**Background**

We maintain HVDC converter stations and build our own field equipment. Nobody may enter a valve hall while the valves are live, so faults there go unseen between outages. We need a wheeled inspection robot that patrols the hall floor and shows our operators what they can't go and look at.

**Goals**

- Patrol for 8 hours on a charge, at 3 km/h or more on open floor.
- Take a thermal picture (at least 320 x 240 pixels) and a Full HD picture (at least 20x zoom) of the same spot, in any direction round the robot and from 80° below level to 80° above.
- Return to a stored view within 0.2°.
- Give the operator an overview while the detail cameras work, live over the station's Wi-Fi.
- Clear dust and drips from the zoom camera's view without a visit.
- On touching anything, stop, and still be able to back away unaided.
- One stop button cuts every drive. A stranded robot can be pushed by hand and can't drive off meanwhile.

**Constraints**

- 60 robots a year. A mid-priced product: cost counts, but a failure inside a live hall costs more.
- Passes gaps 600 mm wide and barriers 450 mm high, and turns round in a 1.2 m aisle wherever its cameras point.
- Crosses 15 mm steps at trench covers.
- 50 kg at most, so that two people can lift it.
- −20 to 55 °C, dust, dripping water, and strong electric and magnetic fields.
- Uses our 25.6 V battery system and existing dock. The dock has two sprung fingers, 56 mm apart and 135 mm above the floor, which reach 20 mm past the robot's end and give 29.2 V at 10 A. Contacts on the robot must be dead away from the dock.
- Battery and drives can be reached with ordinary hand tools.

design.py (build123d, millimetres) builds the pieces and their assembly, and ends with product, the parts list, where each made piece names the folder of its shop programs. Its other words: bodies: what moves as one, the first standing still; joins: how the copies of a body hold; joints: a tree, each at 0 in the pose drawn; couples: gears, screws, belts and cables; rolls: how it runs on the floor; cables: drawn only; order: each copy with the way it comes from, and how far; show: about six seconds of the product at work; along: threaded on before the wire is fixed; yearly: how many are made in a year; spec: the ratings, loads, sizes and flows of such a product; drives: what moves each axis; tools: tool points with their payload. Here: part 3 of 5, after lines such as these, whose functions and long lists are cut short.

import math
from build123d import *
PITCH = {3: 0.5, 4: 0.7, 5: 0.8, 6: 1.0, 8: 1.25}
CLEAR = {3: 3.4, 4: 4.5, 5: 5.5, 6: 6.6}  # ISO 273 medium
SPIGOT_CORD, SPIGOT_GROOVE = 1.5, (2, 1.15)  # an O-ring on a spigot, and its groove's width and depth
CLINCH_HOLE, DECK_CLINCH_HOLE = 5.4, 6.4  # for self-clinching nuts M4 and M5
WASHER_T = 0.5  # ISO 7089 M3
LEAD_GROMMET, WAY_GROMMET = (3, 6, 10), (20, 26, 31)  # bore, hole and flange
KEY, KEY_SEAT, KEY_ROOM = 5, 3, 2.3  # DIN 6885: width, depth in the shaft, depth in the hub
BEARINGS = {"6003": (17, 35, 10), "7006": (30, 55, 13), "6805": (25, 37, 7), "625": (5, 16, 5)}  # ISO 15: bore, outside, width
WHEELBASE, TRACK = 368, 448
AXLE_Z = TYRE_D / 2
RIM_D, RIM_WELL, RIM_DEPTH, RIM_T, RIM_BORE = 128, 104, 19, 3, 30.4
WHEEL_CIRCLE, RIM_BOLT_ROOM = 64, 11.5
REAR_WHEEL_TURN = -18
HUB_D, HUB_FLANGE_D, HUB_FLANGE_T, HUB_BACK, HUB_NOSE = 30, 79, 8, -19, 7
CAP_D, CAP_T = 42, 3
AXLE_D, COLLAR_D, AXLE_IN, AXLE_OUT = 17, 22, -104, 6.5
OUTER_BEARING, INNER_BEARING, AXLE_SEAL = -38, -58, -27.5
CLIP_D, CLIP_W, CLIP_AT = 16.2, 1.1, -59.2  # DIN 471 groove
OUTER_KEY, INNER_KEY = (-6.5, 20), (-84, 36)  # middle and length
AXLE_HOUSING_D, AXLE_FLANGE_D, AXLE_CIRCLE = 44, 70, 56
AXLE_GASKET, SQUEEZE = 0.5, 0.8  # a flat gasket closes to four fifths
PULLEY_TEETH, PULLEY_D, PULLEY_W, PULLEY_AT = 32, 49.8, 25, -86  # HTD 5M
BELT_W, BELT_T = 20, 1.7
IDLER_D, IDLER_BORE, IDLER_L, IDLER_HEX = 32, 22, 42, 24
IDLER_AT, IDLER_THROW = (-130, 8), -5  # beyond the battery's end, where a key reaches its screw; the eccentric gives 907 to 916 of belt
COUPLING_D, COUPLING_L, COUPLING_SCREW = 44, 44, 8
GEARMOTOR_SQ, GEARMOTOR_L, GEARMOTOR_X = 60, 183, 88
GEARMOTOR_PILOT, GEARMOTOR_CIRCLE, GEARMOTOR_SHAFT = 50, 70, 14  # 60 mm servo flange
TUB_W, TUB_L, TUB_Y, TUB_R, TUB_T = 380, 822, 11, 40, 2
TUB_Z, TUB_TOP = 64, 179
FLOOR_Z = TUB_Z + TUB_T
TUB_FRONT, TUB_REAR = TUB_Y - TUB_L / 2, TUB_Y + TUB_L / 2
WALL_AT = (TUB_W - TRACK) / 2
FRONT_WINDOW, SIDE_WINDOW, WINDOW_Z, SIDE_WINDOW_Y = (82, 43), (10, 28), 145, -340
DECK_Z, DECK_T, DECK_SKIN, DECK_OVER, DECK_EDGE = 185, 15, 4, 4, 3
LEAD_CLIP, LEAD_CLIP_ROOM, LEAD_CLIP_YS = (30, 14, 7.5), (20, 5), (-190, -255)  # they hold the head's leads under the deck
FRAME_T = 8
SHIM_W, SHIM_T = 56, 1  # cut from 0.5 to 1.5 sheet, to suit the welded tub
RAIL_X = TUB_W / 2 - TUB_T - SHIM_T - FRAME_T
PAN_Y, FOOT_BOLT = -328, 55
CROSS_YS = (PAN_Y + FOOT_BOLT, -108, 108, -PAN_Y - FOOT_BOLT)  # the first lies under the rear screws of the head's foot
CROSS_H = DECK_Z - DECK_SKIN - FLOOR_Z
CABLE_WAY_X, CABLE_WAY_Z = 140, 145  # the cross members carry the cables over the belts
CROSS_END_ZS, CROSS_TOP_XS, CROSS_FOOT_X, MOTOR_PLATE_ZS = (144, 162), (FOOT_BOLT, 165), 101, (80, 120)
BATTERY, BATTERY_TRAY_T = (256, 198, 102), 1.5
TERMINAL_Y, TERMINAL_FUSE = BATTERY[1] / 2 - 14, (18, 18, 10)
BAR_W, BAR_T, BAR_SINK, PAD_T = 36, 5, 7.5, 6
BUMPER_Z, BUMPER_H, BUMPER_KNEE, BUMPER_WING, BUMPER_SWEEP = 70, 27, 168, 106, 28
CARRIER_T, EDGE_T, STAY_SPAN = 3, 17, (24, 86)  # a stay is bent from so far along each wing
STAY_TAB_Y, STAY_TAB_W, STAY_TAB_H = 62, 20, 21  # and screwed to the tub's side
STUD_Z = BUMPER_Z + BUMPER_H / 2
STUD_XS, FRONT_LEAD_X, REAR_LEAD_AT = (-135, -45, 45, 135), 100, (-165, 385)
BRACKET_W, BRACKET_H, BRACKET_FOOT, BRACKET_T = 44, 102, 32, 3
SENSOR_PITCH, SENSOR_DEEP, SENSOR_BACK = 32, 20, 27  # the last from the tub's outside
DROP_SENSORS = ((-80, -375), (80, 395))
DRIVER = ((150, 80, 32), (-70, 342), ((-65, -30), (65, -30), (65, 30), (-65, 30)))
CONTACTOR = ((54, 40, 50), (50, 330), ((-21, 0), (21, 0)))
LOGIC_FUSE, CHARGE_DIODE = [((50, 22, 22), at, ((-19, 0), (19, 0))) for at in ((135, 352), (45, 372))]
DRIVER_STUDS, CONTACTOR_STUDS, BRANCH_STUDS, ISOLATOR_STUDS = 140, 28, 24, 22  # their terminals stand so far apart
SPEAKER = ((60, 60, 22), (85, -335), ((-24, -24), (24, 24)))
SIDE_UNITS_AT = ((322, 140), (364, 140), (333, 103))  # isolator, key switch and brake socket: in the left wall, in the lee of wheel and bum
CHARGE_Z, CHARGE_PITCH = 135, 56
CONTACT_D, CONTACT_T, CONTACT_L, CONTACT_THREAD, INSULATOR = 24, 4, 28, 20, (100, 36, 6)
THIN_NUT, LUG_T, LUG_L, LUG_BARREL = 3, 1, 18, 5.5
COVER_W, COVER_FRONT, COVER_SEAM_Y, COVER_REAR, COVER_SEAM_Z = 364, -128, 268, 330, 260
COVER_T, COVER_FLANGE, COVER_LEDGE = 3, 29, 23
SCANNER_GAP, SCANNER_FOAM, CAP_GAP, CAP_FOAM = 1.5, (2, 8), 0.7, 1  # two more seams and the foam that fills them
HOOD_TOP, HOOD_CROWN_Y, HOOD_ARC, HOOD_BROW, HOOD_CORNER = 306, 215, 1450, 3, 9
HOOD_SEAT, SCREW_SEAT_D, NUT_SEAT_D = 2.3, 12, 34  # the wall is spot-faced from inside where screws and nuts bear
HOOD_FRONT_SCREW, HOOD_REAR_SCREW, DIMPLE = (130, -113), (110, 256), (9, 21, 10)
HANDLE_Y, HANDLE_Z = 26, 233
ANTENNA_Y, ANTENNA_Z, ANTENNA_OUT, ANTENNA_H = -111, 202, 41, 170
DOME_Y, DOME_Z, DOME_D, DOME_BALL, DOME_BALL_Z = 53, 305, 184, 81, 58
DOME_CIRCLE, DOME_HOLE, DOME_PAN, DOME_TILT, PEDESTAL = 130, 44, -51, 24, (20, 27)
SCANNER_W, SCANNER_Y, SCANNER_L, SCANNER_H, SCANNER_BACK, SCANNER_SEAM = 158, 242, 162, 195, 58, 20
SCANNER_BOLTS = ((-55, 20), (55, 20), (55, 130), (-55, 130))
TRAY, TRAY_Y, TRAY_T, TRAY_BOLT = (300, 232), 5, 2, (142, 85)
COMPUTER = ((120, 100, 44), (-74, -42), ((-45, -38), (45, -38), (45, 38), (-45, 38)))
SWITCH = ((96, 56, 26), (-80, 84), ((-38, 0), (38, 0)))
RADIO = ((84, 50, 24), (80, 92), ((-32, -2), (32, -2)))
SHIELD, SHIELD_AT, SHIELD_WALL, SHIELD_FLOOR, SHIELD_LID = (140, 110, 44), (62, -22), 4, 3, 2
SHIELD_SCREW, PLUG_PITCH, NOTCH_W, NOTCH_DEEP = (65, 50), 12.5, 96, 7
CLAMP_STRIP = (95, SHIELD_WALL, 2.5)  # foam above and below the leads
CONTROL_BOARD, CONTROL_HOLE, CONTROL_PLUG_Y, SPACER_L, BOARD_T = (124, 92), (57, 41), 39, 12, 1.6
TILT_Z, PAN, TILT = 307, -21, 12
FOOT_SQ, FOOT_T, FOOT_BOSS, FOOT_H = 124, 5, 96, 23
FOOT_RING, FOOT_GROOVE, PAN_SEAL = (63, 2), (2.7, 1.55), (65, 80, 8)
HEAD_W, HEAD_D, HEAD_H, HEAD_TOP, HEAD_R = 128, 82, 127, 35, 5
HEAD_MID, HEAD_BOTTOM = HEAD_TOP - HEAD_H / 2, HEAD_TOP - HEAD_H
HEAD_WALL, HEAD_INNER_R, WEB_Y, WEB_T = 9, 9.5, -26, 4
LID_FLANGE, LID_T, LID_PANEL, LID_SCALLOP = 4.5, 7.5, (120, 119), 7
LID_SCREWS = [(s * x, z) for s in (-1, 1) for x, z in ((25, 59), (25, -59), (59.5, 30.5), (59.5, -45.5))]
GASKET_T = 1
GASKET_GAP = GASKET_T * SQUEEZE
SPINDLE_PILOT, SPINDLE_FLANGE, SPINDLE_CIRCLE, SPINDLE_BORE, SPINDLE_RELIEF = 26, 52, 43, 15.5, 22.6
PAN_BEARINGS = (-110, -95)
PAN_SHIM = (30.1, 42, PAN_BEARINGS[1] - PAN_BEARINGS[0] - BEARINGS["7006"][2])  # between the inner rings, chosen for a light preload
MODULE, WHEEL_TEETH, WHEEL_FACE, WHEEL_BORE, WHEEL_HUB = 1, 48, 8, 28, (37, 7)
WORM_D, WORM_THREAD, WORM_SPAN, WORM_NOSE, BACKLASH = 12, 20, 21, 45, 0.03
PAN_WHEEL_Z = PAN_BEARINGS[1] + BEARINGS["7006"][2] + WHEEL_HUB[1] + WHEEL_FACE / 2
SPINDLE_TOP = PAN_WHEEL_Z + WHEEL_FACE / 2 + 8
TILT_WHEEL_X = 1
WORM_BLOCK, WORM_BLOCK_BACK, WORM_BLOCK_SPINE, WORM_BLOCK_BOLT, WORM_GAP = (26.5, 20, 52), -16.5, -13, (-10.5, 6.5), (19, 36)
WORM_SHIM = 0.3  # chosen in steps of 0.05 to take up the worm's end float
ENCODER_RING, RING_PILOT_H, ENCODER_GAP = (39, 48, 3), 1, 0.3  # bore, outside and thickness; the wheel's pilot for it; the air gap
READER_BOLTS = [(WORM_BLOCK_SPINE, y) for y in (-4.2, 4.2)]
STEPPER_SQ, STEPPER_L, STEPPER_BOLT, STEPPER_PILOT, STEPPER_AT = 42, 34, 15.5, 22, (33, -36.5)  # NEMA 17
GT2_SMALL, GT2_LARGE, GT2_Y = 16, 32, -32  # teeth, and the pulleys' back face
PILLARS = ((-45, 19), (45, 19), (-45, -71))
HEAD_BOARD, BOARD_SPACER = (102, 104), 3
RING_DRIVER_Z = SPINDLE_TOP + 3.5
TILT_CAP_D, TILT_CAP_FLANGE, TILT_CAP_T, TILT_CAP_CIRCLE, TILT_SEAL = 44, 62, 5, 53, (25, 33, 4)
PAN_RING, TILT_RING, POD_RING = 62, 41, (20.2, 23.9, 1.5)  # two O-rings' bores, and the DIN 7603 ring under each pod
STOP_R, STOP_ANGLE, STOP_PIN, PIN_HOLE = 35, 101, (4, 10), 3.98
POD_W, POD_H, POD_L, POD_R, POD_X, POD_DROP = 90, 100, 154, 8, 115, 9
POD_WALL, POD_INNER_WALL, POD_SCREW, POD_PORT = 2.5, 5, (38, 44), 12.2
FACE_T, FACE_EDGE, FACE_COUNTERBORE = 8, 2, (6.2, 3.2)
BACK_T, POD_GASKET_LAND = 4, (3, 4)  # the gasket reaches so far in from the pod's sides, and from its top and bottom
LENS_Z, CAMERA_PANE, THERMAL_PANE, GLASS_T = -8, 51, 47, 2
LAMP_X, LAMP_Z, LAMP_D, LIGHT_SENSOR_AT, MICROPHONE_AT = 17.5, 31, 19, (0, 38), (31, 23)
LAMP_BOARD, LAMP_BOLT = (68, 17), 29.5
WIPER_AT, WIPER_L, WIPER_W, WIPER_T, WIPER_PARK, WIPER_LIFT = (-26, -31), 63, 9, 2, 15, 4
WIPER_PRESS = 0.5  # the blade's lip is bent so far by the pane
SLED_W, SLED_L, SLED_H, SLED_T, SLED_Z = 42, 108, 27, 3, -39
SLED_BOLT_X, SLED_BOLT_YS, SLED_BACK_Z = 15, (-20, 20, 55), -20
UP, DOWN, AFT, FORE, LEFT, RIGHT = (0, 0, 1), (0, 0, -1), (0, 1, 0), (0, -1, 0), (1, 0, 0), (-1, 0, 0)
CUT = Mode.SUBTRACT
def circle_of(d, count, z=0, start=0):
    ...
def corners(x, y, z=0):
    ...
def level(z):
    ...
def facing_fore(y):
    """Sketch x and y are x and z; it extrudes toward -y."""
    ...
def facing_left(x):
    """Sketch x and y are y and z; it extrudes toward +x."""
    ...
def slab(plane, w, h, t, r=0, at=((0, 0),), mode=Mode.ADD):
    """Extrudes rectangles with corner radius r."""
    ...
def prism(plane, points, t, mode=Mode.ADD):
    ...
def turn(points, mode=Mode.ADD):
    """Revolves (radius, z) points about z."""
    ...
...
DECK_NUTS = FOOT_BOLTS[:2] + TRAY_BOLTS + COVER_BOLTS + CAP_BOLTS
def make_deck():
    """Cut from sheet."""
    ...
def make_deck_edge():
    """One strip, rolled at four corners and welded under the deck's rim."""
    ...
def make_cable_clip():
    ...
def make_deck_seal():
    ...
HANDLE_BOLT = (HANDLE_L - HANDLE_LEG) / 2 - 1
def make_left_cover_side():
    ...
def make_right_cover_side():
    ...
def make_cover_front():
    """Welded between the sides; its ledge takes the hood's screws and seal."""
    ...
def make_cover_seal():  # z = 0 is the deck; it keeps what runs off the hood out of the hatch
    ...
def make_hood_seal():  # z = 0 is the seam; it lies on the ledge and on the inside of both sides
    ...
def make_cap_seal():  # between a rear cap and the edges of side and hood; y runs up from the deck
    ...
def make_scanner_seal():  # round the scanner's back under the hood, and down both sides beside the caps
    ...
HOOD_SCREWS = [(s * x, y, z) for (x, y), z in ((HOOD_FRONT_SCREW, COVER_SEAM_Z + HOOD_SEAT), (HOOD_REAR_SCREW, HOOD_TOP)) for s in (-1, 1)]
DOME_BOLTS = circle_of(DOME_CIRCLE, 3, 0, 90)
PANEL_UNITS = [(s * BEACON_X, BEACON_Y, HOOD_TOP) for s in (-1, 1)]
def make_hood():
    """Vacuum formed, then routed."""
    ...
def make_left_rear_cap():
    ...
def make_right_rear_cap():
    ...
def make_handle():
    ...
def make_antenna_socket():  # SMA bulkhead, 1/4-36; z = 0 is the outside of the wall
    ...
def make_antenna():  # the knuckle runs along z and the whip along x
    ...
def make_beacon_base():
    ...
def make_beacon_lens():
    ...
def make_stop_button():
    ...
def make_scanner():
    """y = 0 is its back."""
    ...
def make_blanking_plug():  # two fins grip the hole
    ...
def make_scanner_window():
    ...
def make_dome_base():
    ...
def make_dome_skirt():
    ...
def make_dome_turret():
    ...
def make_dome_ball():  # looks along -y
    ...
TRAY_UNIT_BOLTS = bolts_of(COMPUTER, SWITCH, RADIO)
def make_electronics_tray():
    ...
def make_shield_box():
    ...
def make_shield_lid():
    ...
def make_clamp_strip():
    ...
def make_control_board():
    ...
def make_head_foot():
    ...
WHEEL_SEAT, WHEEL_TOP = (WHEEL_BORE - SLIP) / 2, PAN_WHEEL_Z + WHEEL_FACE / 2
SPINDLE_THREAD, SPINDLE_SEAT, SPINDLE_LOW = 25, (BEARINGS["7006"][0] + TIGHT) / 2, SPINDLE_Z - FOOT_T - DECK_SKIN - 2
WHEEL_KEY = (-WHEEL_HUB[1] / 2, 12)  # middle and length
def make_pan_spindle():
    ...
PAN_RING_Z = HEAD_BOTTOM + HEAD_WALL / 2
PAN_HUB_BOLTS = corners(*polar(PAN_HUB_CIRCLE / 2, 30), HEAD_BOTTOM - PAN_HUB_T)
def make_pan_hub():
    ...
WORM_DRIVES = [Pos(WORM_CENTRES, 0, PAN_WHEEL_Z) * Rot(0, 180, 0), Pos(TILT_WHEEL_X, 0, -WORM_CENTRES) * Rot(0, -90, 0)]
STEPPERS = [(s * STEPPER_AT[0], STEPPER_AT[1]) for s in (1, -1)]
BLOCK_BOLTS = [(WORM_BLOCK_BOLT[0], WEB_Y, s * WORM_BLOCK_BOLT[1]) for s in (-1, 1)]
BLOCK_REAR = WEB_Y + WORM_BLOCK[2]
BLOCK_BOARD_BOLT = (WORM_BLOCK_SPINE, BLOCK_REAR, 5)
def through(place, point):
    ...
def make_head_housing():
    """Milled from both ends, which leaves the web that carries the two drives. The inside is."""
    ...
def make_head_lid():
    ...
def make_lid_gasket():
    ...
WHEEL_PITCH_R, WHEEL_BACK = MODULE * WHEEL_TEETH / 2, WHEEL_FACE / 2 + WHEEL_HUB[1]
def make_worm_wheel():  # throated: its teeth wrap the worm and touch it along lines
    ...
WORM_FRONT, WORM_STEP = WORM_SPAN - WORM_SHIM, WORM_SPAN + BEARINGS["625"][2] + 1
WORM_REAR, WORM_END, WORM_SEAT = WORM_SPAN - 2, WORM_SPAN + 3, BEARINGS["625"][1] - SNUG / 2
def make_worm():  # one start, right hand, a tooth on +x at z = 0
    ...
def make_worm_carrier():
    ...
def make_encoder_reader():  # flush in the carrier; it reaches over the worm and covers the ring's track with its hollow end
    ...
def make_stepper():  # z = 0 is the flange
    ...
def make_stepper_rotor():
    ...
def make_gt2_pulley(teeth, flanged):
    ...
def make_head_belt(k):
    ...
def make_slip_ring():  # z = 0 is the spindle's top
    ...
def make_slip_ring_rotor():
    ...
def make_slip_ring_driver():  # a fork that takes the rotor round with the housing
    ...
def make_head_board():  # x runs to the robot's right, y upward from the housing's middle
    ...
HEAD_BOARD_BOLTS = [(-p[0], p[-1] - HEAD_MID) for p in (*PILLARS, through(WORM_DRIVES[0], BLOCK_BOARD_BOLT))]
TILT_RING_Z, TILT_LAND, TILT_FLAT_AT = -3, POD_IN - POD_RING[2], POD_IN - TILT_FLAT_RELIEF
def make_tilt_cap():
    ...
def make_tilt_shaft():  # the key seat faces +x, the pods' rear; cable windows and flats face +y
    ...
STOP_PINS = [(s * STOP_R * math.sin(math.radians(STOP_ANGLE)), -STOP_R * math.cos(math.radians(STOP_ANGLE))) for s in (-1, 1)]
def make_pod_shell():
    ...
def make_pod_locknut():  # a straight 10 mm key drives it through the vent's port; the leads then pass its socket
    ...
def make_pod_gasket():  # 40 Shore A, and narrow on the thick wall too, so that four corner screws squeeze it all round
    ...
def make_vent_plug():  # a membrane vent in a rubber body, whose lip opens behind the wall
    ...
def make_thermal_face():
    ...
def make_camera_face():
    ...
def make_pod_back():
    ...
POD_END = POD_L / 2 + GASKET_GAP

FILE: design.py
def make_sled():
    with BuildPart() as sled:
        prism(facing_left(-SLED_W / 2), moved(bent_angle(-SLED_L, SLED_H, SLED_T), POD_END, SLED_Z), SLED_W)
        hole([(s * SLED_BOLT_X, y, SLED_Z) for s in (-1, 1) for y in SLED_BOLT_YS], UP, CLEAR[3], SLED_T)
        hole([(s * SLED_BOLT_X, POD_END, SLED_BACK_Z) for s in (-1, 1)], FORE, 3, SLED_T)
    return sled.part


CAMERA_BOLTS = [[(s * SLED_BOLT_X, y, SLED_Z + SLED_T) for s in (-1, 1) for y in ys] for ys in (SLED_BOLT_YS[:2], SLED_BOLT_YS[1:])]


THERMAL_IMAGER, ZOOM_CAMERA = (44, -30, 34, 40), (50, 10, 66, 42)  # width, front, rear and barrel


def make_camera(w, front, rear, barrel, bolts):
    with BuildPart() as camera:
        slab(facing_fore(rear), w, 2 * (LENS_Z - SLED_Z - SLED_T), rear - front, 3, [(0, LENS_Z)])
        rod([(0, front, LENS_Z)], FORE, barrel, front + POD_L / 2 - 3)
        hole([(0, 3 - POD_L / 2, LENS_Z)], AFT, barrel - 5, 3)
        hole(bolts, UP, 3, 7)
    return camera.part


def make_lamp_board():
    with BuildPart() as board:
        slab(level(0), *LAMP_BOARD, BOARD_T, 3)
        hole([(s * LAMP_BOLT, 0) for s in (-1, 1)], UP, 3.2, BOARD_T)
    return board.part


WIPER_Z, WIPER_FLAT = FACE_T + WIPER_LIFT, 2


def make_wiper_motor():  # z = 0 is the back of the face plate
    with BuildPart() as motor:
        turn([(0, -40), (8, -40), (8, 0), (4, 0), (4, FACE_T + 2), (2.55, FACE_T + 2), (2.55, -10), (0, -10)])
    return motor.part


def make_wiper_shaft():
    with BuildPart() as shaft:
        rod([(0, 0, -9.9)], UP, 5, WIPER_Z + WIPER_T + 9.7)
        rod([(0, 0, WIPER_Z)], DOWN, 6.5, WIPER_LIFT - 2.1)
        slab(level(WIPER_Z), 5, 2, WIPER_T, at=[(0, WIPER_FLAT + 1)], mode=CUT)
        hole([(0, 0, WIPER_Z + WIPER_T)], DOWN, 3, 7)
    return shaft.part


def make_wiper_arm():
    w = WIPER_W / 2
    with BuildPart() as arm:
        prism(level(0), [(-w + 1, 0), (w - 1, 0), (w - 3, 20, 60), (w, WIPER_L), (-w, WIPER_L), (-w - 3, 20, 60)], WIPER_T)
        rod([(0, 0, 0)], UP, 12, WIPER_T)
        rod([(0, WIPER_L, 0)], UP, WIPER_W, WIPER_T)
        with BuildSketch():
            Circle(2.55)
            with Locations((0, WIPER_FLAT + 1.05)):
                Rectangle(6, 2, mode=CUT)
        extrude(amount=WIPER_T, mode=CUT)
    return arm.part


def make_wiper_blade():
    lip = -WIPER_LIFT - WIPER_PRESS
    with BuildPart() as blade:
        prism(facing_fore(WIPER_L), [(-3.5, 0), (-3.5, -1.5), (-2, -2), (-1.8, lip), (-1.2, lip), (-1, -2), (0.5, -1.5), (0.5, 0)], WIPER_L - 11)
    return blade.part


# ================================================================ where things stand
def on(point, normal, x_dir=None):
    return Plane(origin=Vector(point), x_dir=x_dir, z_dir=normal).location


def each(places, points, normal):
    """A place for a screw at every point of every frame; its head lies toward normal."""
    return [place * on(p, normal) for place in places for p in points]


def at_height(points, z):
    return [(p[0], p[1], z) for p in points]


HERE = [Location()]
SIDES = [Rot(0, 0, 180), Location()]  # right, left: one is the other turned round
WHEELS = [side * on((TRACK / 2, s * WHEELBASE / 2, AXLE_Z), LEFT, UP) for side in SIDES for s in (1, -1)]  # right front, right rear, left rear, left front
TURNING = [wheel * Rot(0, 0, REAR_WHEEL_TURN * (k == 1)) for k, wheel in enumerate(WHEELS)]
RAILS = [side * on((RAIL_X, 0, AXLE_Z), LEFT, AFT) for side in SIDES]
IDLERS = [rail * Pos(*IDLER_AT, -IDLER_L) for rail in RAILS]
COUPLINGS = [wheel * Pos(0, 0, PULLEY_AT - 1 - COUPLING_L) for wheel in WHEELS[::2]]
MOTOR_PLATES = [side * on((GEARMOTOR_X, WHEELBASE / 2, AXLE_Z), LEFT, AFT) for side in SIDES]
GEARMOTORS = [side * on((GEARMOTOR_X, WHEELBASE / 2, AXLE_Z), LEFT, UP) for side in SIDES]
BUMPERS = [Pos(0, TUB_FRONT, BUMPER_Z), Pos(0, TUB_REAR, BUMPER_Z) * Rot(0, 0, 180)]
SENSORS = [bracket * on((0, -SENSOR_DEEP, WINDOW_Z - FLOOR_Z), AFT, UP if k else LEFT) for k, bracket in enumerate(BRACKETS)]
INSULATORS = [on((0, TUB_REAR, CHARGE_Z), AFT, LEFT), on((0, TUB_REAR - TUB_T, CHARGE_Z), FORE, LEFT)]
LUGS = [INSULATORS[1] * Pos(s * CHARGE_PITCH / 2, 0, INSULATOR[2] + THIN_NUT) for s in (-1, 1)]
STAY_SCREWS = [bumper * on((s * (TUB_W / 2 + CARRIER_T), STAY_TAB_Y, BUMPER_H / 2), (s, 0, 0)) for bumper in BUMPERS for s in (-1, 1)]
CONTACTS = [(s * CHARGE_PITCH / 2, 0, INSULATOR[2]) for s in (-1, 1)]
ISOLATOR, RELEASE, BRAKE_SOCKET = [on((TUB_W / 2 - TUB_T, *at), LEFT, AFT) for at in SIDE_UNITS_AT]
PACK = Pos(0, 0, FLOOR_Z + BATTERY_TRAY_T)
TERMINAL_FUSES = each([PACK], FUSED_POSTS, UP)  # charging, main
BAR_Z = FLOOR_Z + CROSS_H - BAR_SINK
DECK, TRAY_TOP = Pos(0, 0, DECK_Z), DECK_Z + TRAY_T
SHIELD_BOX = Pos(*SHIELD_AT, TRAY_TOP)
SCANNER = Pos(0, SCANNER_Y, DECK_Z)
HANDLES = [Pos(s * COVER_W / 2, HANDLE_Y, HANDLE_Z) * Rot(0, 0, -s * 90) for s in (-1, 1)]
ANTENNAS = [on((s * COVER_W / 2, ANTENNA_Y, ANTENNA_Z), (s, 0, 0), UP) for s in (-1, 1)]
BEACON, STOP_BUTTON = [Pos(*unit) for unit in PANEL_UNITS]
DOME = Pos(0, DOME_Y, DOME_Z)
TURRET = DOME * Rot(0, 0, DOME_PAN)
BALL = TURRET * Pos(0, 0, DOME_BALL_Z) * Rot(-DOME_TILT, 0, 0)
FOOT = Pos(0, PAN_Y, DECK_Z)
SPINDLE = Pos(0, PAN_Y, TILT_Z) * Rot(0, 0, 90)
HEAD = Pos(0, PAN_Y, TILT_Z) * Rot(0, 0, PAN)
TILTED = HEAD * Rot(-TILT, 0, 0)
TILT_SHAFT = TILTED * on((0, 0, 0), LEFT, AFT)
WORM_WHEELS = [SPINDLE * Pos(0, 0, PAN_WHEEL_Z), TILT_SHAFT * Pos(0, 0, TILT_WHEEL_X)]

CARRIERS = [HEAD * drive for drive in WORM_DRIVES]
WORM_AXES = [carrier * Rot(90, 0, 0) for carrier in CARRIERS]
WORM_BEARINGS = [worm * Pos(0, 0, z) for worm in WORM_AXES for z in (-WORM_END, WORM_SPAN)]
MOTORS = [HEAD * on((x, WEB_Y, z), FORE, LEFT) for x, z in STEPPERS]
MOTOR_PULLEYS = [motor * Pos(0, 0, WEB_Y - GT2_Y) * Rot(0, 0, 90) for motor in MOTORS]
WORM_PULLEYS = [worm * Pos(0, 0, -GT2_Y) for worm in WORM_AXES]
TILT_CAPS = [HEAD * on((s * HEAD_W / 2, 0, 0), (s, 0, 0), AFT) for s in (-1, 1)]
LIDS = [HEAD * on((0, s * (HEAD_D / 2 + GASKET_GAP), HEAD_MID), (0, s, 0), (-s, 0, 0)) for s in (-1, 1)]
BOARD_Y = BLOCK_REAR + BOARD_SPACER
HEAD_BOARD_AT = HEAD * on((0, BOARD_Y, HEAD_MID), AFT, RIGHT)
PODS = [TILTED * Pos(s * POD_X, 0, -POD_DROP) for s in (-1, 1)]  # thermal, camera
SHELLS = [PODS[0] * Rot(0, 0, 180), PODS[1]]
FACES = [pod * on((0, -POD_END, 0), FORE, LEFT) for pod in PODS]
BACKS = [pod * on((0, POD_END, 0), AFT, RIGHT) for pod in PODS]
SLED_WASHERS = each(BACKS, [(s * SLED_BOLT_X, SLED_BACK_Z, BACK_T) for s in (-1, 1)], UP)
WIPER = FACES[1] * Pos(*WIPER_AT) * Rot(0, 0, WIPER_PARK)
LAMPS = FACES[1] * Pos(0, LAMP_Z, -BOARD_SPACER - BOARD_T)
UNDER_GASKET = Pos(0, 0, -(GASKET_T + GASKET_GAP) / 2)
GLASS_Z = FACE_T - GLASS_T

if __name__ == "__main__":
    cap3x12, cap5x12, cap5x16, cap6x12, cap6x16 = [make_screw("ISO4762", *size) for size in ((3, 12), (5, 12), (5, 16), (6, 12), (6, 16))]
    button3x8, button3x10, button4x8, button4x12, button5x10, button5x12 = [make_screw("ISO7380", *size) for size in ((3, 8), (3, 10), (4, 8), (4, 12), (5, 10), (5, 12))]
    sunk3x8, sunk3x10, sunk4x10, sunk4x12, sunk5x16 = [make_screw("ISO10642", *size) for size in ((3, 8), (3, 10), (4, 10), (4, 12), (5, 16))]
    nut5, nut6, panel_nut, clinch_nut = make_nut(5, 8, 4.7, 1.5), make_nut(6, 10, 5.2, 1.8), make_nut(22, 27, 5), make_clinch_nut(4, CLINCH_HOLE, 7.9)
    spacer3, washer3 = make_ring(3.2, 6, BOARD_SPACER), make_ring(3.2, 7, WASHER_T)

    def copies(piece, places):
        return [place * piece for place in places]

    def along(places, *stations):
        return [place * Pos(0, 0, z) for place in places for z in stations]

    assembly = Compound(children=[
        Pos(0, 0, TUB_Z) * make_tub_floor(),  # Tub floor-1
        make_tub_wall(),  # Tub wall-1
        Pos(0, 0, FLOOR_Z) * make_battery_tray(),  # Battery tray-1
        on((0, TUB_FRONT + TUB_T, WINDOW_Z), AFT, LEFT) * make_front_window(),  # Front window-1
        *copies(make_side_window(), [on((s * (TUB_W / 2 - TUB_T), SIDE_WINDOW_Y, WINDOW_Z), (-s, 0, 0), AFT) for s in (-1, 1)]),  # Side window
        *copies(make_grommet(LEAD_GROMMET, TUB_T), [Pos(*REAR_LEAD_AT, TUB_Z), on((FRONT_LEAD_X, TUB_FRONT, STUD_Z), AFT)]),  # Grommet
        *copies(make_rail(), RAILS),  # Rail
        *copies(make_cross_member(), [Pos(0, y, FLOOR_Z) * Rot(0, 0, 180 * (k % 2)) * on((0, FRAME_T / 2, 0), FORE, LEFT) for k, y in enumerate(CROSS_YS)]),  # Cross member
        *copies(make_grommet(WAY_GROMMET, FRAME_T), each(HERE, [(s * CABLE_WAY_X, y + FRAME_T / 2, CABLE_WAY_Z) for y in CROSS_YS[:3] for s in (-1, 1)], FORE)),  # Frame grommet
        *copies(sunk5x16, each(RAILS, [(y, z - AXLE_Z, FRAME_T) for y in CROSS_YS for z in CROSS_END_ZS], UP)),  # Rail screw
        *copies(button5x10, each(HERE, at_height(FLOOR_BOLTS, TUB_Z), DOWN)),  # Floor screw
        # axles and wheels
        *copies(make_axle_shim(), along(WHEELS, WALL_AT - TUB_T - SHIM_T)),  # Axle shim
        *copies(make_axle_housing(), WHEELS),  # Axle housing
        *copies(make_axle_gasket(), along(WHEELS, FLANGE_AT - AXLE_GASKET * (1 + SQUEEZE) / 2)),  # Axle gasket
        *copies(cap5x16, each(WHEELS, circle_of(AXLE_CIRCLE, 4, COLLAR_AT, 45), UP)),  # Axle housing screw
        *copies(make_outer_ring("6003"), along(WHEELS, OUTER_BEARING, INNER_BEARING)),  # Axle bearing outer ring
        *copies(make_inner_ring("6003"), along(WHEELS, OUTER_BEARING, INNER_BEARING)),  # Axle bearing inner ring
        *copies(make_lip_seal(COLLAR_D, BEARINGS["6003"][1], 7), along(WHEELS, AXLE_SEAL)),  # Axle seal
        *copies(make_axle_spacer(), along(TURNING, OUTER_BEARING - SPACER_W)),  # Axle spacer
        *copies(make_axle(), TURNING),  # Axle
        *copies(make_circlip(), along(TURNING, CLIP_AT)),  # Circlip
        *copies(make_key(OUTER_KEY[1]), [wheel * Pos(AXLE_D / 2 - KEY_SEAT, 0, OUTER_KEY[0]) for wheel in TURNING]),  # Hub key
        *copies(make_key(INNER_KEY[1]), [wheel * Pos(AXLE_D / 2 - KEY_SEAT, 0, INNER_KEY[0]) for wheel in TURNING]),  # Pulley key
        *copies(make_pulley(0), along(TURNING[::2], PULLEY_AT)),  # Drive pulley
        *copies(make_pulley(PULLEY_W - 1), along(TURNING[1::2], PULLEY_AT)),  # Axle pulley
        *copies(make_screw("ISO4026", 5, 12), each(TURNING, [(AXLE_D / 2 + KEY - KEY_SEAT + 12, 0, PULLEY_AT + PULLEY_W / 2)], LEFT)),  # Pulley set screw
        *copies(make_wheel_hub(), TURNING),  # Wheel hub
        *copies(make_rim_half(), [wheel * Rot(flip, 0, 0) for wheel in TURNING for flip in (0, 180)]),  # Rim half
        *copies(make_tyre(), TURNING),  # Tyre
        *copies(cap6x16, each(TURNING, circle_of(WHEEL_CIRCLE, 4, -RIM_T, 45), DOWN)),  # Rim bolt
        *copies(nut6, each(TURNING, circle_of(WHEEL_CIRCLE, 4, RIM_T, 45), UP)),  # Rim nut
        *copies(cap5x12, each(TURNING, circle_of(WHEEL_CIRCLE, 4, RIM_T), UP)),  # Wheel screw with thread lock
        *copies(make_hub_cap(), along(TURNING, HUB_NOSE)),  # Hub cap
        *copies(make_screw("ISO7380", 6, 12), along(TURNING, HUB_NOSE + CAP_T)),  # Hub screw with thread lock
        # wheel drives
        *copies(make_drive_belt(), along(RAILS, TRACK / 2 + PULLEY_AT + (PULLEY_W - BELT_W) / 2 - RAIL_X)),  # Drive belt
        *copies(make_idler_hub(), IDLERS),  # Tensioner hub
        *copies(make_ring(IDLER_BORE + 0.1, IDLER_D, PULLEY_W - 0.2), along(IDLERS, 1.1)),  # Tensioner roller
        *copies(make_screw("ISO4762", 6, 50), each(IDLERS, [(IDLER_THROW, 0, 0)], DOWN)),  # Tensioner screw
        *copies(make_coupling(), COUPLINGS),  # Coupling
        *copies(make_screw("ISO4026", 5, COUPLING_SCREW), each(COUPLINGS, moved(COUPLING_SCREWS, KEY - KEY_SEAT + COUPLING_SCREW, 0), LEFT)),  # Coupling set screw
        *copies(make_motor_plate(), MOTOR_PLATES),  # Motor plate
        *copies(make_gearmotor(), GEARMOTORS),  # Gearmotor
        *copies(make_gearmotor_shaft(), GEARMOTORS),  # Gearmotor shaft
        *copies(cap5x16, each(MOTOR_PLATES, circle_of(GEARMOTOR_CIRCLE, 4, FRAME_T, 45), UP)),  # Gearmotor screw
        *copies(sunk5x16, [side * on((GEARMOTOR_X + FRAME_T / 2, y + s * FRAME_T / 2, z), (0, s, 0)) for side in SIDES for s, y in zip((-1, 1), CROSS_YS[2:]) for z in MOTOR_PLATE_ZS]),  # Motor plate screw
        # bumpers, sensors and power
        *copies(make_bumper_carrier(), BUMPERS),  # Bumper carrier
        *copies(make_safety_edge(), BUMPERS),  # Safety edge
        *copies(make_disc(5, 12), each(BUMPERS, [(x, -CARRIER_T, BUMPER_H / 2) for x in STUD_XS], AFT)),  # Bumper stud
        *copies(nut5, each(BUMPERS, [(x, TUB_T, BUMPER_H / 2) for x in STUD_XS], AFT)),  # Bumper nut
        *copies(button5x12, STAY_SCREWS),  # Stay screw
        *copies(nut5, each(STAY_SCREWS, [(0, 0, -CARRIER_T - TUB_T)], DOWN)),  # Stay nut
        *copies(make_sensor_bracket(), BRACKETS),  # Sensor bracket
        *copies(clinch_nut, each(BRACKETS, at_height(BRACKET_BOLTS, BRACKET_T), UP)),  # Bracket clinch nut
        *copies(button4x8, each(HERE, at_height(FLOOR_BRACKET_BOLTS, TUB_Z), DOWN)),  # Bracket screw
        SENSORS[0] * make_sensor(74, 30),  # Obstacle sensor-1
        *copies(make_sensor(42, 18), [*SENSORS[1:], *[Pos(x, y, FLOOR_Z) for x, y in DROP_SENSORS]]),  # Range sensor
        *copies(button4x12, each(SENSORS, [(s * SENSOR_PITCH / 2, 0, SENSOR_DEEP + BRACKET_T) for s in (-1, 1)], UP)),  # Sensor screw
        Pos(*DRIVER[1], FLOOR_Z) * make_unit(DRIVER, fins=10, studs=DRIVER_STUDS),  # Servo driver-1
        Pos(*CONTACTOR[1], FLOOR_Z) * make_unit(CONTACTOR, studs=CONTACTOR_STUDS),  # Contactor-1
        Pos(*LOGIC_FUSE[1], FLOOR_Z) * make_unit(LOGIC_FUSE, studs=BRANCH_STUDS),  # Logic fuse-1
        Pos(*CHARGE_DIODE[1], FLOOR_Z) * make_unit(CHARGE_DIODE, studs=BRANCH_STUDS),  # Charge diode-1
        Pos(*SPEAKER[1], FLOOR_Z) * make_unit(SPEAKER),  # Speaker-1
        *copies(button4x12, each(HERE, at_height(FLOOR_UNIT_BOLTS, TUB_Z), DOWN)),  # Floor unit screw with locking patch
        ISOLATOR * make_isolator(),  # Isolator switch-1
        ISOLATOR * Pos(0, 0, TUB_T) * panel_nut,  # Panel nut-1
        RELEASE * make_release_switch(),  # Brake release switch-1
        RELEASE * Pos(0, 0, TUB_T) * panel_nut,  # Panel nut-2
        BRAKE_SOCKET * make_brake_socket(),  # Brake socket-1
        BRAKE_SOCKET * Pos(0, 0, TUB_T) * panel_nut,  # Panel nut-3
        *copies(make_charge_insulator(), INSULATORS),  # Charge insulator
        *copies(make_charge_contact(), each(INSULATORS[:1], CONTACTS, UP)),  # Charge contact
        *copies(make_nut(6, 10, THIN_NUT), along(LUGS, -THIN_NUT)),  # Contact nut
        *copies(make_ring_terminal(), LUGS),  # Ring terminal
        *copies(nut6, along(LUGS, LUG_T)),  # Terminal nut
        PACK * make_battery(),  # Battery-1
        TERMINAL_FUSES[0] * make_terminal_fuse(),  # Charge fuse-1
        TERMINAL_FUSES[1] * make_terminal_fuse(),  # Main fuse-1
        *copies(cap5x16, along(TERMINAL_FUSES, TERMINAL_FUSE[2])),  # Terminal screw
        Pos(0, 0, BAR_Z) * make_battery_bar(),  # Battery bar-1
        Pos(0, 0, BAR_Z - PAD_T) * make_battery_pad(),  # Battery pad-1
        *copies(button5x12, each(HERE, [(0, y, BAR_Z + BAR_T) for y in CROSS_YS[1:3]], UP)),  # Battery bar screw
        # deck and electronics
        DECK * make_deck(),  # Deck-1
        DECK * make_deck_edge(),  # Deck edge-1
        *copies(make_clinch_nut(5, DECK_CLINCH_HOLE, 8.7), each([DECK], at_height(DECK_NUTS, -DECK_SKIN), DOWN)),  # Deck clinch nut
        *copies(make_cable_clip(), [DECK * Pos(0, y, -DECK_SKIN) for y in LEAD_CLIP_YS]),  # Cable clip
        DECK * Pos(0, 0, -DECK_SKIN) * make_deck_seal(),  # Deck seal-1
        *copies(cap5x16, each([DECK], at_height(FOOT_BOLTS[2:], FOOT_T) + at_height(SIDE_DECK_BOLTS, COVER_T), UP)),  # Deck screw
        *copies(cap5x12, each([DECK], REAR_DECK_BOLTS, UP)),  # Rear deck screw
        SCANNER * make_scanner(),  # Laser scanner-1
        SCANNER * make_scanner_window(),  # Scanner window-1
        SCANNER * make_scanner_seal(),  # Scanner seal-1
        *copies(make_blanking_plug(), each([SCANNER], [(s * (SCANNER_W / 2 - 9), 3, SCANNER_H - 35) for s in (-1, 1)], FORE)),  # Blanking plug
        *copies(cap6x12, each([SCANNER], at_height(SCANNER_BOLTS, -DECK_SKIN), DOWN)),  # Scanner screw
        DECK * make_electronics_tray(),  # Electronics tray-1
        *copies(button5x10, each(HERE, at_height(TRAY_BOLTS, TRAY_TOP), UP)),  # Tray screw
        Pos(*COMPUTER[1], TRAY_TOP) * make_unit(COMPUTER, fins=12, sockets=6),  # Computer-1
        Pos(*SWITCH[1], TRAY_TOP) * make_unit(SWITCH, sockets=6),  # Ethernet switch-1
        Pos(*RADIO[1], TRAY_TOP) * make_unit(RADIO, sockets=2),  # Radio-1
        *copies(button4x8, each([DECK], TRAY_UNIT_BOLTS, DOWN)),  # Tray unit screw
        SHIELD_BOX * make_shield_box(),  # Shield box-1
        SHIELD_BOX * Pos(0, 0, SHIELD[2]) * make_shield_lid(),  # Shield lid-1
        *copies(make_clamp_strip(), [SHIELD_BOX * Pos(0, s * (SHIELD[1] - SHIELD_WALL) / 2, SHIELD[2] - down) for down in (NOTCH_DEEP, CLAMP_STRIP[2]) for s in (-1, 1)]),  # Clamp strip
        *copies(make_spacer(SPACER_L), each([SHIELD_BOX], corners(*CONTROL_HOLE, SHIELD_FLOOR), UP)),  # Control board spacer
        SHIELD_BOX * Pos(0, 0, SHIELD_FLOOR + SPACER_L) * make_control_board(),  # Control board-1
        *copies(button3x8, each([SHIELD_BOX], corners(*CONTROL_HOLE, -TRAY_T), DOWN)),  # Shield box screw
        *copies(button3x8, each([SHIELD_BOX], corners(*CONTROL_HOLE, SHIELD_FLOOR + SPACER_L + BOARD_T), UP)),  # Control board screw
        *copies(button3x8, each([SHIELD_BOX], corners(*SHIELD_SCREW, SHIELD[2] + SHIELD_LID), UP)),  # Shield lid screw
        # cover
        DECK * make_cover_seal(),  # Cover seal-1
        DECK * make_cover_front(),  # Cover front-1
        *copies(clinch_nut, each(HERE, at_height(HOOD_SCREWS[:2], COVER_SEAM_Z - COVER_T), DOWN)),  # Cover clinch nut
        DECK * make_right_cover_side(),  # Right cover side-1
        DECK * make_left_cover_side(),  # Left cover side-1
        *copies(button5x10, each([DECK], at_height(COVER_BOLTS + CAP_BOLTS, COVER_T), UP)),  # Cover screw
        *copies(make_handle(), HANDLES),  # Handle
        *copies(cap6x12, each(HANDLES, [(s * HANDLE_BOLT, -COVER_T, 0) for s in (-1, 1)], FORE)),  # Handle screw
        *copies(make_antenna_socket(), ANTENNAS),  # Antenna socket
        *copies(make_nut(6.35, 8, 2), along(ANTENNAS, -COVER_T - 2)),  # Antenna nut
        *copies(make_antenna(), ANTENNAS),  # Antenna
        DECK * make_right_rear_cap(),  # Right rear cap-1
        DECK * make_left_rear_cap(),  # Left rear cap-1
        *copies(make_insert(4, 8), [Pos(s * HOOD_REAR_SCREW[0], HOOD_REAR_SCREW[1], HOOD_TOP - HOOD_SEAT) for s in (-1, 1)]),  # Cap insert
        *copies(make_cap_seal(), [on((0, COVER_SEAM_Y + CAP_GAP - CAP_FOAM, DECK_Z), AFT, RIGHT), on((0, COVER_SEAM_Y + CAP_GAP, DECK_Z), FORE, LEFT)]),  # Cap seal
        Pos(0, 0, COVER_SEAM_Z) * make_hood_seal(),  # Hood seal-1
        make_hood(),  # Hood-1
        *copies(button4x8, each(HERE, HOOD_SCREWS, UP)),  # Hood screw with locking patch
        BEACON * make_beacon_base(),  # Beacon-1
        BEACON * make_beacon_lens(),  # Beacon lens-1
        STOP_BUTTON * make_stop_button(),  # Emergency stop button-1
        *copies(panel_nut, along([BEACON, STOP_BUTTON], -HOOD_SEAT - 5)),  # Panel nut
        DOME * make_dome_base(),  # Dome camera base-1
        DOME * make_dome_skirt(),  # Dome camera skirt-1
        TURRET * make_dome_turret(),  # Dome camera turret-1
        BALL * make_dome_ball(),  # Dome camera ball-1
        BALL * on((0, 6 - DOME_BALL / 2, 0), FORE) * make_disc(32, 2),  # Dome camera glass-1
        *copies(button4x8, each([DOME], at_height(DOME_BOLTS, -HOOD_SEAT), DOWN)),  # Dome screw with locking patch
        # pan axis
        FOOT * make_head_foot(),  # Head foot-1
        FOOT * Pos(0, 0, 0.8) * make_o_ring(*FOOT_RING),  # Foot seal-1
        *copies(cap5x12, each([DECK], at_height(FOOT_BOLTS[:2], FOOT_T), UP)),  # Foot screw
        SPINDLE * make_pan_spindle(),  # Pan spindle-1
        *copies(sunk4x10, each([FOOT], circle_of(SPINDLE_CIRCLE, 4, 0, 45), DOWN)),  # Spindle screw with thread lock
        FOOT * Pos(0, 0, FOOT_H - PAN_SEAL[2]) * make_lip_seal(*PAN_SEAL),  # Pan seal-1
        HEAD * make_pan_hub(),  # Pan hub-1
        HEAD * Pos(0, 0, PAN_RING_Z) * make_o_ring(PAN_RING, SPIGOT_CORD),  # Pan hub seal-1
        *copies(sunk4x12, each([HEAD], PAN_HUB_BOLTS, DOWN)),  # Pan hub screw
        *copies(make_outer_ring("7006"), along([HEAD], *PAN_BEARINGS)),  # Pan bearing outer ring
        *copies(make_inner_ring("7006"), along([SPINDLE], *PAN_BEARINGS)),  # Pan bearing inner ring
        SPINDLE * Pos(0, 0, PAN_BEARINGS[1] - PAN_SHIM[2]) * make_ring(*PAN_SHIM),  # Pan bearing shim-1
        SPINDLE * Pos(0, 0, WHEEL_TOP + RING_PILOT_H) * make_locknut(SPINDLE_THREAD, 38, 7),  # Pan locknut-1
        SPINDLE * Pos(0, 0, SPINDLE_TOP) * make_slip_ring(),  # Slip ring-1
        HEAD * Pos(0, 0, SPINDLE_TOP) * make_slip_ring_rotor(),  # Slip ring rotor-1
        HEAD * Pos(0, 0, RING_DRIVER_Z) * make_slip_ring_driver(),  # Slip ring driver-1
        HEAD * on((0, WEB_Y, RING_DRIVER_Z - 3), FORE) * make_insert(3, 4),  # Driver insert-1
        HEAD * make_head_housing(),  # Head housing-1
        # worm drives: the first of each is the pan's, the second the tilt's
        *copies(make_worm_wheel(), WORM_WHEELS),  # Worm wheel
        *copies(make_key(WHEEL_KEY[1]), [wheel * Pos(WHEEL_BORE / 2 - KEY_SEAT, 0, WHEEL_KEY[0]) for wheel in WORM_WHEELS]),  # Worm wheel key
        WORM_WHEELS[1] * on((-WHEEL_SEAT - 4, 0, WHEEL_HUB[1] / 2 - WHEEL_BACK), RIGHT) * make_screw("ISO4026", 4, 4),  # Worm wheel set screw-1
        *copies(make_ring(*ENCODER_RING), along(WORM_WHEELS, WHEEL_FACE / 2)),  # Encoder ring
        *copies(make_worm_carrier(), CARRIERS),  # Worm carrier
        *copies(make_worm(), [worm * Rot(0, 0, -angle * WHEEL_TEETH) for worm, angle in zip(WORM_AXES, (PAN, TILT))]),  # Worm
        *copies(make_ring(5.1, 10, WORM_SHIM), along(WORM_AXES, WORM_FRONT)),  # Worm shim
        *copies(make_outer_ring("625"), WORM_BEARINGS),  # Worm bearing outer ring
        *copies(make_inner_ring("625"), WORM_BEARINGS),  # Worm bearing inner ring
        *copies(button3x10, each(CARRIERS, [(x, y - WEB_T, z) for x, y, z in BLOCK_BOLTS], FORE)),  # Carrier screw
        *copies(make_encoder_reader(), CARRIERS),  # Encoder read head
        *copies(sunk3x8, each(CARRIERS, at_height(READER_BOLTS, -WORM_BLOCK[1] / 2), DOWN)),  # Encoder screw
        *copies(make_stepper(), MOTORS),  # Stepper motor
        *copies(make_stepper_rotor(), MOTORS),  # Stepper rotor
        *copies(button3x8, each(MOTORS, corners(STEPPER_BOLT, STEPPER_BOLT, WEB_T), UP)),  # Stepper screw
        *copies(make_gt2_pulley(GT2_SMALL, True), MOTOR_PULLEYS),  # Motor pulley
        *copies(make_gt2_pulley(GT2_LARGE, False), WORM_PULLEYS),  # Worm pulley
        *copies(make_screw("ISO4026", 3, 3), each(MOTOR_PULLEYS + WORM_PULLEYS, [(5.5, 0, 10.5)], LEFT)),  # Head pulley set screw
        HEAD * facing_fore(GT2_Y - 1).location * make_head_belt(0),  # Pan belt-1

        HEAD * facing_fore(GT2_Y - 1).location * make_head_belt(1),  # Tilt belt-1
        # head board and lids
        *copies(make_spacer(BOARD_Y - WEB_Y), each([HEAD], [(x, WEB_Y, z) for x, z in PILLARS], AFT)),  # Pillar
        *copies(button3x8, each([HEAD], [(x, WEB_Y - WEB_T, z) for x, z in (*PILLARS, (0, RING_DRIVER_Z - 3))], FORE)),  # Web screw
        CARRIERS[0] * on(BLOCK_BOARD_BOLT, AFT) * spacer3,  # Board spacer-1
        HEAD_BOARD_AT * make_head_board(),  # Head board-1
        *copies(button3x10, each([HEAD_BOARD_AT], at_height(HEAD_BOARD_BOLTS, BOARD_T), UP)),  # Head board screw
        *copies(make_lid_gasket(), [lid * UNDER_GASKET for lid in LIDS]),  # Lid gasket
        *copies(make_head_lid(), LIDS),  # Head lid
        *copies(cap3x12, each(LIDS, at_height(LID_SCREWS, LID_FLANGE), UP)),  # Lid screw
        # tilt axis and pods
        TILT_SHAFT * make_tilt_shaft(),  # Tilt shaft-1
        *copies(make_tilt_cap(), TILT_CAPS),  # Tilt cap
        *copies(make_o_ring(TILT_RING, SPIGOT_CORD), along(TILT_CAPS, TILT_RING_Z)),  # Tilt cap seal
        *copies(sunk3x10, each(TILT_CAPS, circle_of(TILT_CAP_CIRCLE, 4, TILT_CAP_T, 45), UP)),  # Tilt cap screw
        *copies(make_outer_ring("6805"), along(TILT_CAPS, -HEAD_WALL + 0.1)),  # Tilt bearing outer ring
        *copies(make_inner_ring("6805"), along(TILT_CAPS, -HEAD_WALL + 0.1)),  # Tilt bearing inner ring
        *copies(make_lip_seal(*TILT_SEAL), along(TILT_CAPS, 0.5)),  # Tilt seal
        *copies(make_pin(*STOP_PIN), [HEAD * on((s * (HEAD_W - STOP_PIN[1]) / 2, 0, -STOP_R), (s, 0, 0)) for s in (-1, 1)]),  # Housing stop pin
        *copies(make_ring(*POD_RING), each(SHELLS, [(-POD_W / 2, 0, POD_DROP)], RIGHT)),  # Pod sealing ring
        *copies(make_pod_shell(), SHELLS),  # Pod shell
        *copies(make_pin(*STOP_PIN), each(SHELLS, [(POD_INNER_WALL - POD_W / 2, y, POD_DROP + z) for y, z in STOP_PINS], RIGHT)),  # Pod stop pin
        *copies(make_pod_locknut(), each(SHELLS, [(POD_INNER_WALL - POD_W / 2, 0, POD_DROP)], LEFT)),  # Pod locknut
        *copies(make_vent_plug(), each(SHELLS, [(POD_W / 2, 0, POD_DROP)], LEFT)),  # Vent plug
        *copies(make_pod_gasket(), [end * UNDER_GASKET for end in FACES + BACKS]),  # Pod gasket
        FACES[0] * make_thermal_face(),  # Thermal face plate-1
        FACES[1] * make_camera_face(),  # Camera face plate-1
        *copies(cap3x12, each(FACES, corners(*POD_SCREW, FACE_T - FACE_COUNTERBORE[1]), UP)),  # Face screw
        FACES[0] * Pos(0, LENS_Z, GLASS_Z) * make_disc(THERMAL_PANE, GLASS_T),  # Thermal window-1
        FACES[1] * Pos(0, LENS_Z, GLASS_Z) * make_disc(CAMERA_PANE, GLASS_T),  # Camera window-1
        *copies(make_disc(LAMP_D, GLASS_T), [FACES[1] * Pos(s * LAMP_X, LAMP_Z, GLASS_Z) for s in (-1, 1)]),  # Lamp lens
        FACES[0] * Pos(*MICROPHONE_AT) * make_disc(5, FACE_T - 0.5),  # Microphone-1
        FACES[1] * Pos(*LIGHT_SENSOR_AT) * make_disc(5, FACE_T - 0.5),  # Light sensor-1
        LAMPS * make_lamp_board(),  # Lamp board-1
        *copies(spacer3, [LAMPS * Pos(s * LAMP_BOLT, 0, BOARD_T) for s in (-1, 1)]),  # Board spacer
        *copies(button3x8, each([LAMPS], [(s * LAMP_BOLT, 0, 0) for s in (-1, 1)], DOWN)),  # Lamp board screw
        WIPER * make_wiper_motor(),  # Wiper gearmotor-1
        WIPER * make_wiper_shaft(),  # Wiper shaft-1
        WIPER * Pos(0, 0, WIPER_Z) * make_wiper_arm(),  # Wiper arm-1
        WIPER * Pos(0, 0, WIPER_Z) * make_wiper_blade(),  # Wiper blade-1
        WIPER * Pos(0, 0, WIPER_Z + WIPER_T) * washer3,  # Wiper washer-1
        WIPER * Pos(0, 0, WIPER_Z + WIPER_T + WASHER_T) * make_screw("ISO7380", 3, 6),  # Wiper screw-1
        *copies(make_pod_back(), BACKS),  # Pod back plate
        *copies(button3x10, each(BACKS, corners(*POD_SCREW, BACK_T), UP)),  # Back plate screw
        *copies(make_sled(), PODS),  # Camera sled
        *copies(washer3, SLED_WASHERS),  # Sled sealing washer
        *copies(button3x8, along(SLED_WASHERS, WASHER_T)),  # Sled screw
        PODS[0] * make_camera(*THERMAL_IMAGER, CAMERA_BOLTS[0]),  # Thermal imager-1
        PODS[1] * make_camera(*ZOOM_CAMERA, CAMERA_BOLTS[1]),  # Zoom camera-1
        *copies(button3x8, [place for pod, bolts in zip(PODS, CAMERA_BOLTS) for place in each([pod], at_height(bolts, SLED_Z), DOWN)]),  # Camera screw
    ])


# ================================================================ the product
def one(*pieces):
    return [f"{piece}-1" for piece in pieces]


def run(piece, first, last=None):
    return [f"{piece}-{k}" for k in range(first, (last or first) + 1)]


def share(k, **counts):
    """The k-th set of copies of pieces that come in like sets; an underscore stands for a space."""
    return [copy for piece, n in counts.items() for copy in run(piece.replace("_", " "), (k - 1) * n + 1, k * n)]


def spot(place, point=(0, 0, 0)):
    return [round(v, 3) for v in through(place, point)]


def way(place, direction=UP, length=1):
    return [round(length * (a - b), 5) for a, b in zip(through(place, direction), through(place, (0, 0, 0)))]


def made(name, material, finish):
    return {name: {"folder": name.lower().replace(" ", "_"), "material": material, "finish": finish}}


def bought(name, what, finish="stainless steel", material=None, grams=None, threads=None):
    words = {"bought": what, "finish": finish, "material": material, "grams": grams, "threads": threads}
    return {name: {word: value for word, value in words.items() if value is not None}}


def tapped(points, direction, d, depth, pitch=None, male=False):
    return [{"male": male, "d": d, "pitch": pitch or PITCH[d], "from": list(Vector(p)), "to": list(Vector(p) + Vector(direction) * depth)} for p in points]


def put(copies, direction, travel):
    return {"put": copies, "from": list(direction), "travel": travel}


def led(copies, *moves):
    return {"put": copies, "path": [list(move) for move in moves]}


def group(name, first, *steps):
    return {"group": name, "steps": [{"put": first}, *steps]}


def hinge(name, parent, child, place, axis=UP, **words):
    return {"name": name, "type": "hinge", "on": parent, "moves": child, "at": spot(place), "axis": way(place, axis), **words}


PLATE, SHEET, STAINLESS = "aluminium 6061-T6", "aluminium 5052-H32", "stainless steel 303"
WHITE, BLUE, BLACK, BARE = "#f2f3f4 paint", "#4a66c8 paint", "black paint", "aluminium"
ORIGIN = [(0, 0, 0)]
# Screws that touch plastic have a locking patch. The others, unless a locknut holds them, are set with medium thread lock, which also seals the head's through holes.
SCREWS = {
    "ISO4762 M3x12": ["Lid screw", "Face screw"], "ISO4762 M5x12": ["Wheel screw with thread lock", "Foot screw", "Rear deck screw"],
    "ISO4762 M5x16": ["Axle housing screw", "Gearmotor screw", "Terminal screw", "Deck screw"],
    "ISO4762 M6x12": ["Scanner screw", "Handle screw"], "ISO4762 M6x16": ["Rim bolt"], "ISO4762 M6x50": ["Tensioner screw"],
    "ISO7380 M3x6": ["Wiper screw"], "ISO7380 M3x10": ["Head board screw", "Back plate screw"],
    "ISO7380 M3x8": ["Shield box screw", "Control board screw", "Shield lid screw", "Stepper screw", "Web screw", "Lamp board screw", "Sled screw", "Camera screw"],
    "ISO7380 M4x8": ["Bracket screw", "Tray unit screw", "Hood screw with locking patch", "Dome screw with locking patch"], "ISO7380 M4x12": ["Sensor screw", "Floor unit screw with locking patch"],
    "ISO7380 M5x10": ["Floor screw", "Tray screw", "Cover screw"], "ISO7380 M5x12": ["Battery bar screw", "Stay screw"], "ISO7380 M6x12": ["Hub screw with thread lock"],
    "ISO10642 M3x8": ["Encoder screw"], "ISO10642 M3x10": ["Tilt cap screw"], "ISO10642 M4x10": ["Spindle screw with thread lock"], "ISO10642 M4x12": ["Pan hub screw"], "ISO10642 M5x16": ["Rail screw", "Motor plate screw"],
    "ISO4026 M3x3": ["Head pulley set screw"], "ISO4026 M4x4": ["Worm wheel set screw"], "ISO4026 M5x8": ["Coupling set screw"], "ISO4026 M5x12": ["Pulley set screw"],
    "ISO7040 M5": ["Bumper nut", "Stay nut"], "ISO7040 M6": ["Rim nut", "Terminal nut"], "ISO4035 M6": ["Contact nut"], "ISO7089 M3": ["Wiper washer"],
    "STUD M5x12": ["Bumper stud"], "CLINCH M4": ["Bracket clinch nut", "Cover clinch nut"], "CLINCH M5": ["Deck clinch nut"], "ISO2338 4x10": ["Housing stop pin", "Pod stop pin"]}
GEARMOTOR = "brushless servo gearmotor 24 V 200 W 3000 rpm, planetary gearbox 30:1, 18 N m at the output, spring brake 1.3 N m, Hall sensors and 1000-line encoder"
STEPPER = "NEMA 17 stepper motor 42 x 34, shaft 5 x 20, 0.28 N m, 1.2 A"
DOME_CAMERA = "pan-tilt dome network camera 12 V 6 W with geared stepper motors and encoders"
LASER_SCANNER = "outdoor 2D laser scanner 190 degrees, 24 V 18 W"
WIPER_MOTOR = "DC motor 16 mm 24 V with planetary gearbox 256:1, 0.2 N m, absolute encoder on the output, suppression and sealed M8 nose"
SLIP_RING = "capsule slip ring 15.5 mm, 18 ways of 2 A with Ethernet"
PULLEY, PULLEY_THREAD = "toothed pulley HTD 5M, 32 teeth, bore 17", tapped([(AXLE_D / 2 + KEY_ROOM, 0, PULLEY_W / 2)], LEFT, 5, 14)
TENSIONER = "eccentric belt tensioner with ball-bearing roller 32 x 25"
PAN_BEARING = "angular-contact ball bearing 7006, 30 x 55 x 13"
BEACON_LAMP = "LED beacon 52 mm, 24 V 1 W"

pieces = {
    **made("Tub floor", SHEET, BLUE), **made("Tub wall", SHEET, BLUE), **made("Battery tray", SHEET, BLUE),
    **made("Front window", "acrylic", "black plastic"), **made("Side window", "acrylic", "#1c0c12 plastic"),  # passes infrared
    **made("Rail", PLATE, BARE), **made("Cross member", PLATE, BARE), **made("Motor plate", PLATE, BARE),
    **made("Axle shim", SHEET, BARE), **made("Axle housing", PLATE, "black anodised aluminium"), **made("Axle gasket", "rubber NBR", "black rubber"), **made("Axle", "alloy steel 42CrMo4", "zinc steel"),
    **made("Axle spacer", "free-cutting steel 11SMnPb30", "steel"), **made("Wheel hub", PLATE, BARE), **made("Rim half", SHEET, BLACK), **made("Hub cap", STAINLESS, "stainless steel"),
    **made("Bumper carrier", SHEET, BLACK), **made("Sensor bracket", SHEET, BARE),
    **made("Charge insulator", "PA12", "black plastic"), **made("Charge contact", "brass C360", "nickel"),
    **made("Battery bar", SHEET, BARE), **made("Battery pad", "foam", "black rubber"),
    **made("Deck", SHEET, WHITE), **made("Deck edge", SHEET, WHITE), **made("Electronics tray", SHEET, BARE), **made("Shield box", PLATE, BARE), **made("Shield lid", SHEET, BARE),
    **made("Control board", "FR4", "green"), **made("Head board", "FR4", "green"), **made("Lamp board", "FR4", "white"),
    **made("Cover front", SHEET, WHITE), **made("Right cover side", SHEET, WHITE), **made("Left cover side", SHEET, WHITE), **made("Hood", "ASA", "#f2f3f4 plastic"),
    **made("Right rear cap", "PA12", WHITE), **made("Left rear cap", "PA12", WHITE), **made("Handle", PLATE, BLACK),
    **made("Head foot", PLATE, WHITE), **made("Pan spindle", STAINLESS, "stainless steel"), **made("Pan hub", PLATE, "dark grey anodised aluminium"),
    **made("Head housing", PLATE, WHITE), **made("Head lid", PLATE, WHITE), **made("Lid gasket", "silicone", "white rubber"), **made("Slip ring driver", "PA12", "white plastic"),
    **made("Pod locknut", "brass C360", "brass"), **made("Worm", "case-hardening steel 16MnCr5", "steel"), **made("Worm carrier", PLATE, BARE),
    **made("Tilt shaft", STAINLESS, "stainless steel"), **made("Tilt cap", PLATE, "dark grey anodised aluminium"),
    **made("Pod shell", "aluminium 6063-T6", WHITE), **made("Pod gasket", "silicone", "white rubber"), **made("Thermal face plate", PLATE, WHITE), **made("Camera face plate", PLATE, WHITE),
    **made("Pod back plate", SHEET, WHITE), **made("Camera sled", SHEET, BARE), **made("Wiper arm", "stainless steel 304", BLACK),
    **{name: {"bought": size, "finish": "stainless steel"} for size, names in SCREWS.items() for name in names},
    **bought("Carrier screw", "ISO7380 M3x10", "blackened steel"),  # class 10.9
    **{f"{name} bearing {ring} ring": {"bought": f"BEARING {size}", "finish": "steel"} for name, size in (("Axle", 6003), ("Tilt", 6805), ("Worm", 625)) for ring in ("outer", "inner")},  # sealed, greased for life
    **bought("Cap insert", "INSERT M4x8", "brass"), **bought("Driver insert", "INSERT M3x4", "brass"), **bought("Foot seal", "ORING 63x2", "black rubber"),
    **bought("Pan hub seal", "ORING 62x1.5", "black rubber"), **bought("Tilt cap seal", "ORING 41x1.5", "black rubber"), **bought("Sled sealing washer", "NYLON M3", "white plastic"),
    **bought("Pod sealing ring", "sealing ring DIN 7603 A 20 x 24", BARE, "aluminium 1050-H14"), **bought("Worm shim", "shim DIN 988 5 x 10 x 0.3", "steel", "steel DC01"),
    **bought("Grommet", "grommet 3 x 6 for 2 mm sheet", "black rubber", "rubber EPDM"), **bought("Frame grommet", "grommet 20 x 26 for 8 mm plate", "black rubber", "rubber EPDM"),
    **bought("Ring terminal", "crimp ring terminal M6 for 2.5 mm2", "tin", "copper"), **bought("Clamp strip", "self-adhesive conductive foam gasket 4 x 2.5", "dark grey", "foam"),
    **bought("Tyre", "cellular rubber tyre 200 x 50", "#262626 rubber", "rubber NR", 520),
    **bought("Axle seal", "shaft seal 22 x 35 x 7", "black rubber", "rubber NBR"), **bought("Pan seal", "shaft seal 65 x 80 x 8", "black rubber", "rubber NBR"),
    **bought("Tilt seal", "shaft seal 25 x 33 x 4", "black rubber", "rubber NBR"), **bought("Circlip", "circlip DIN 471 17 x 1", "blackened steel", "spring steel"),
    **bought("Hub key", "parallel key DIN 6885 A 5 x 5 x 20", "steel", "steel C45"), **bought("Pulley key", "parallel key DIN 6885 A 5 x 5 x 36", "steel", "steel C45"),
    **bought("Worm wheel key", "parallel key DIN 6885 A 5 x 5 x 12", "steel", "steel C45"),
    **bought("Axle pulley", f"{PULLEY}, one flange on the hub's side", BARE, PLATE, 100, PULLEY_THREAD), **bought("Drive pulley", f"{PULLEY}, one flange away from the hub", BARE, PLATE, 100, PULLEY_THREAD),
    **bought("Drive belt", "toothed belt HTD 910-5M-20", "black rubber", "rubber CR", 65),
    **bought("Tensioner hub", TENSIONER, "steel", "steel C45", 60), **bought("Tensioner roller", TENSIONER, "steel", "steel C45", 50),
    **bought("Coupling", "Oldham coupling 44 x 44, 40 N m, keyed hubs 14 and 17", BARE, PLATE, 140, tapped(moved(COUPLING_SCREWS, KEY_ROOM, 0), LEFT, 5, 11)),
    **bought("Gearmotor", GEARMOTOR, "dark grey paint", PLATE, 2200, tapped(circle_of(GEARMOTOR_CIRCLE, 4, 0, 45), DOWN, 5, 11)), **bought("Gearmotor shaft", GEARMOTOR, "steel", "steel C45", 90),
    **bought("Safety edge", "pressure-sensitive safety edge 27 x 17, 8.2 kilohm, self-adhesive", "#1e1e1e rubber", "rubber EPDM", 170),
    **bought("Obstacle sensor", "infrared depth sensor 12 V 2 W, CAN", "black plastic", "PC", 70, tapped([(s * SENSOR_PITCH / 2, 0, 0) for s in (-1, 1)], UP, 4, SENSOR_DEEP)),
    **bought("Range sensor", "time-of-flight range sensor 12 V 0.5 W, CAN", "black plastic", "PC", 20, tapped([(s * SENSOR_PITCH / 2, 0, 0) for s in (-1, 1)], UP, 4, SENSOR_DEEP)),
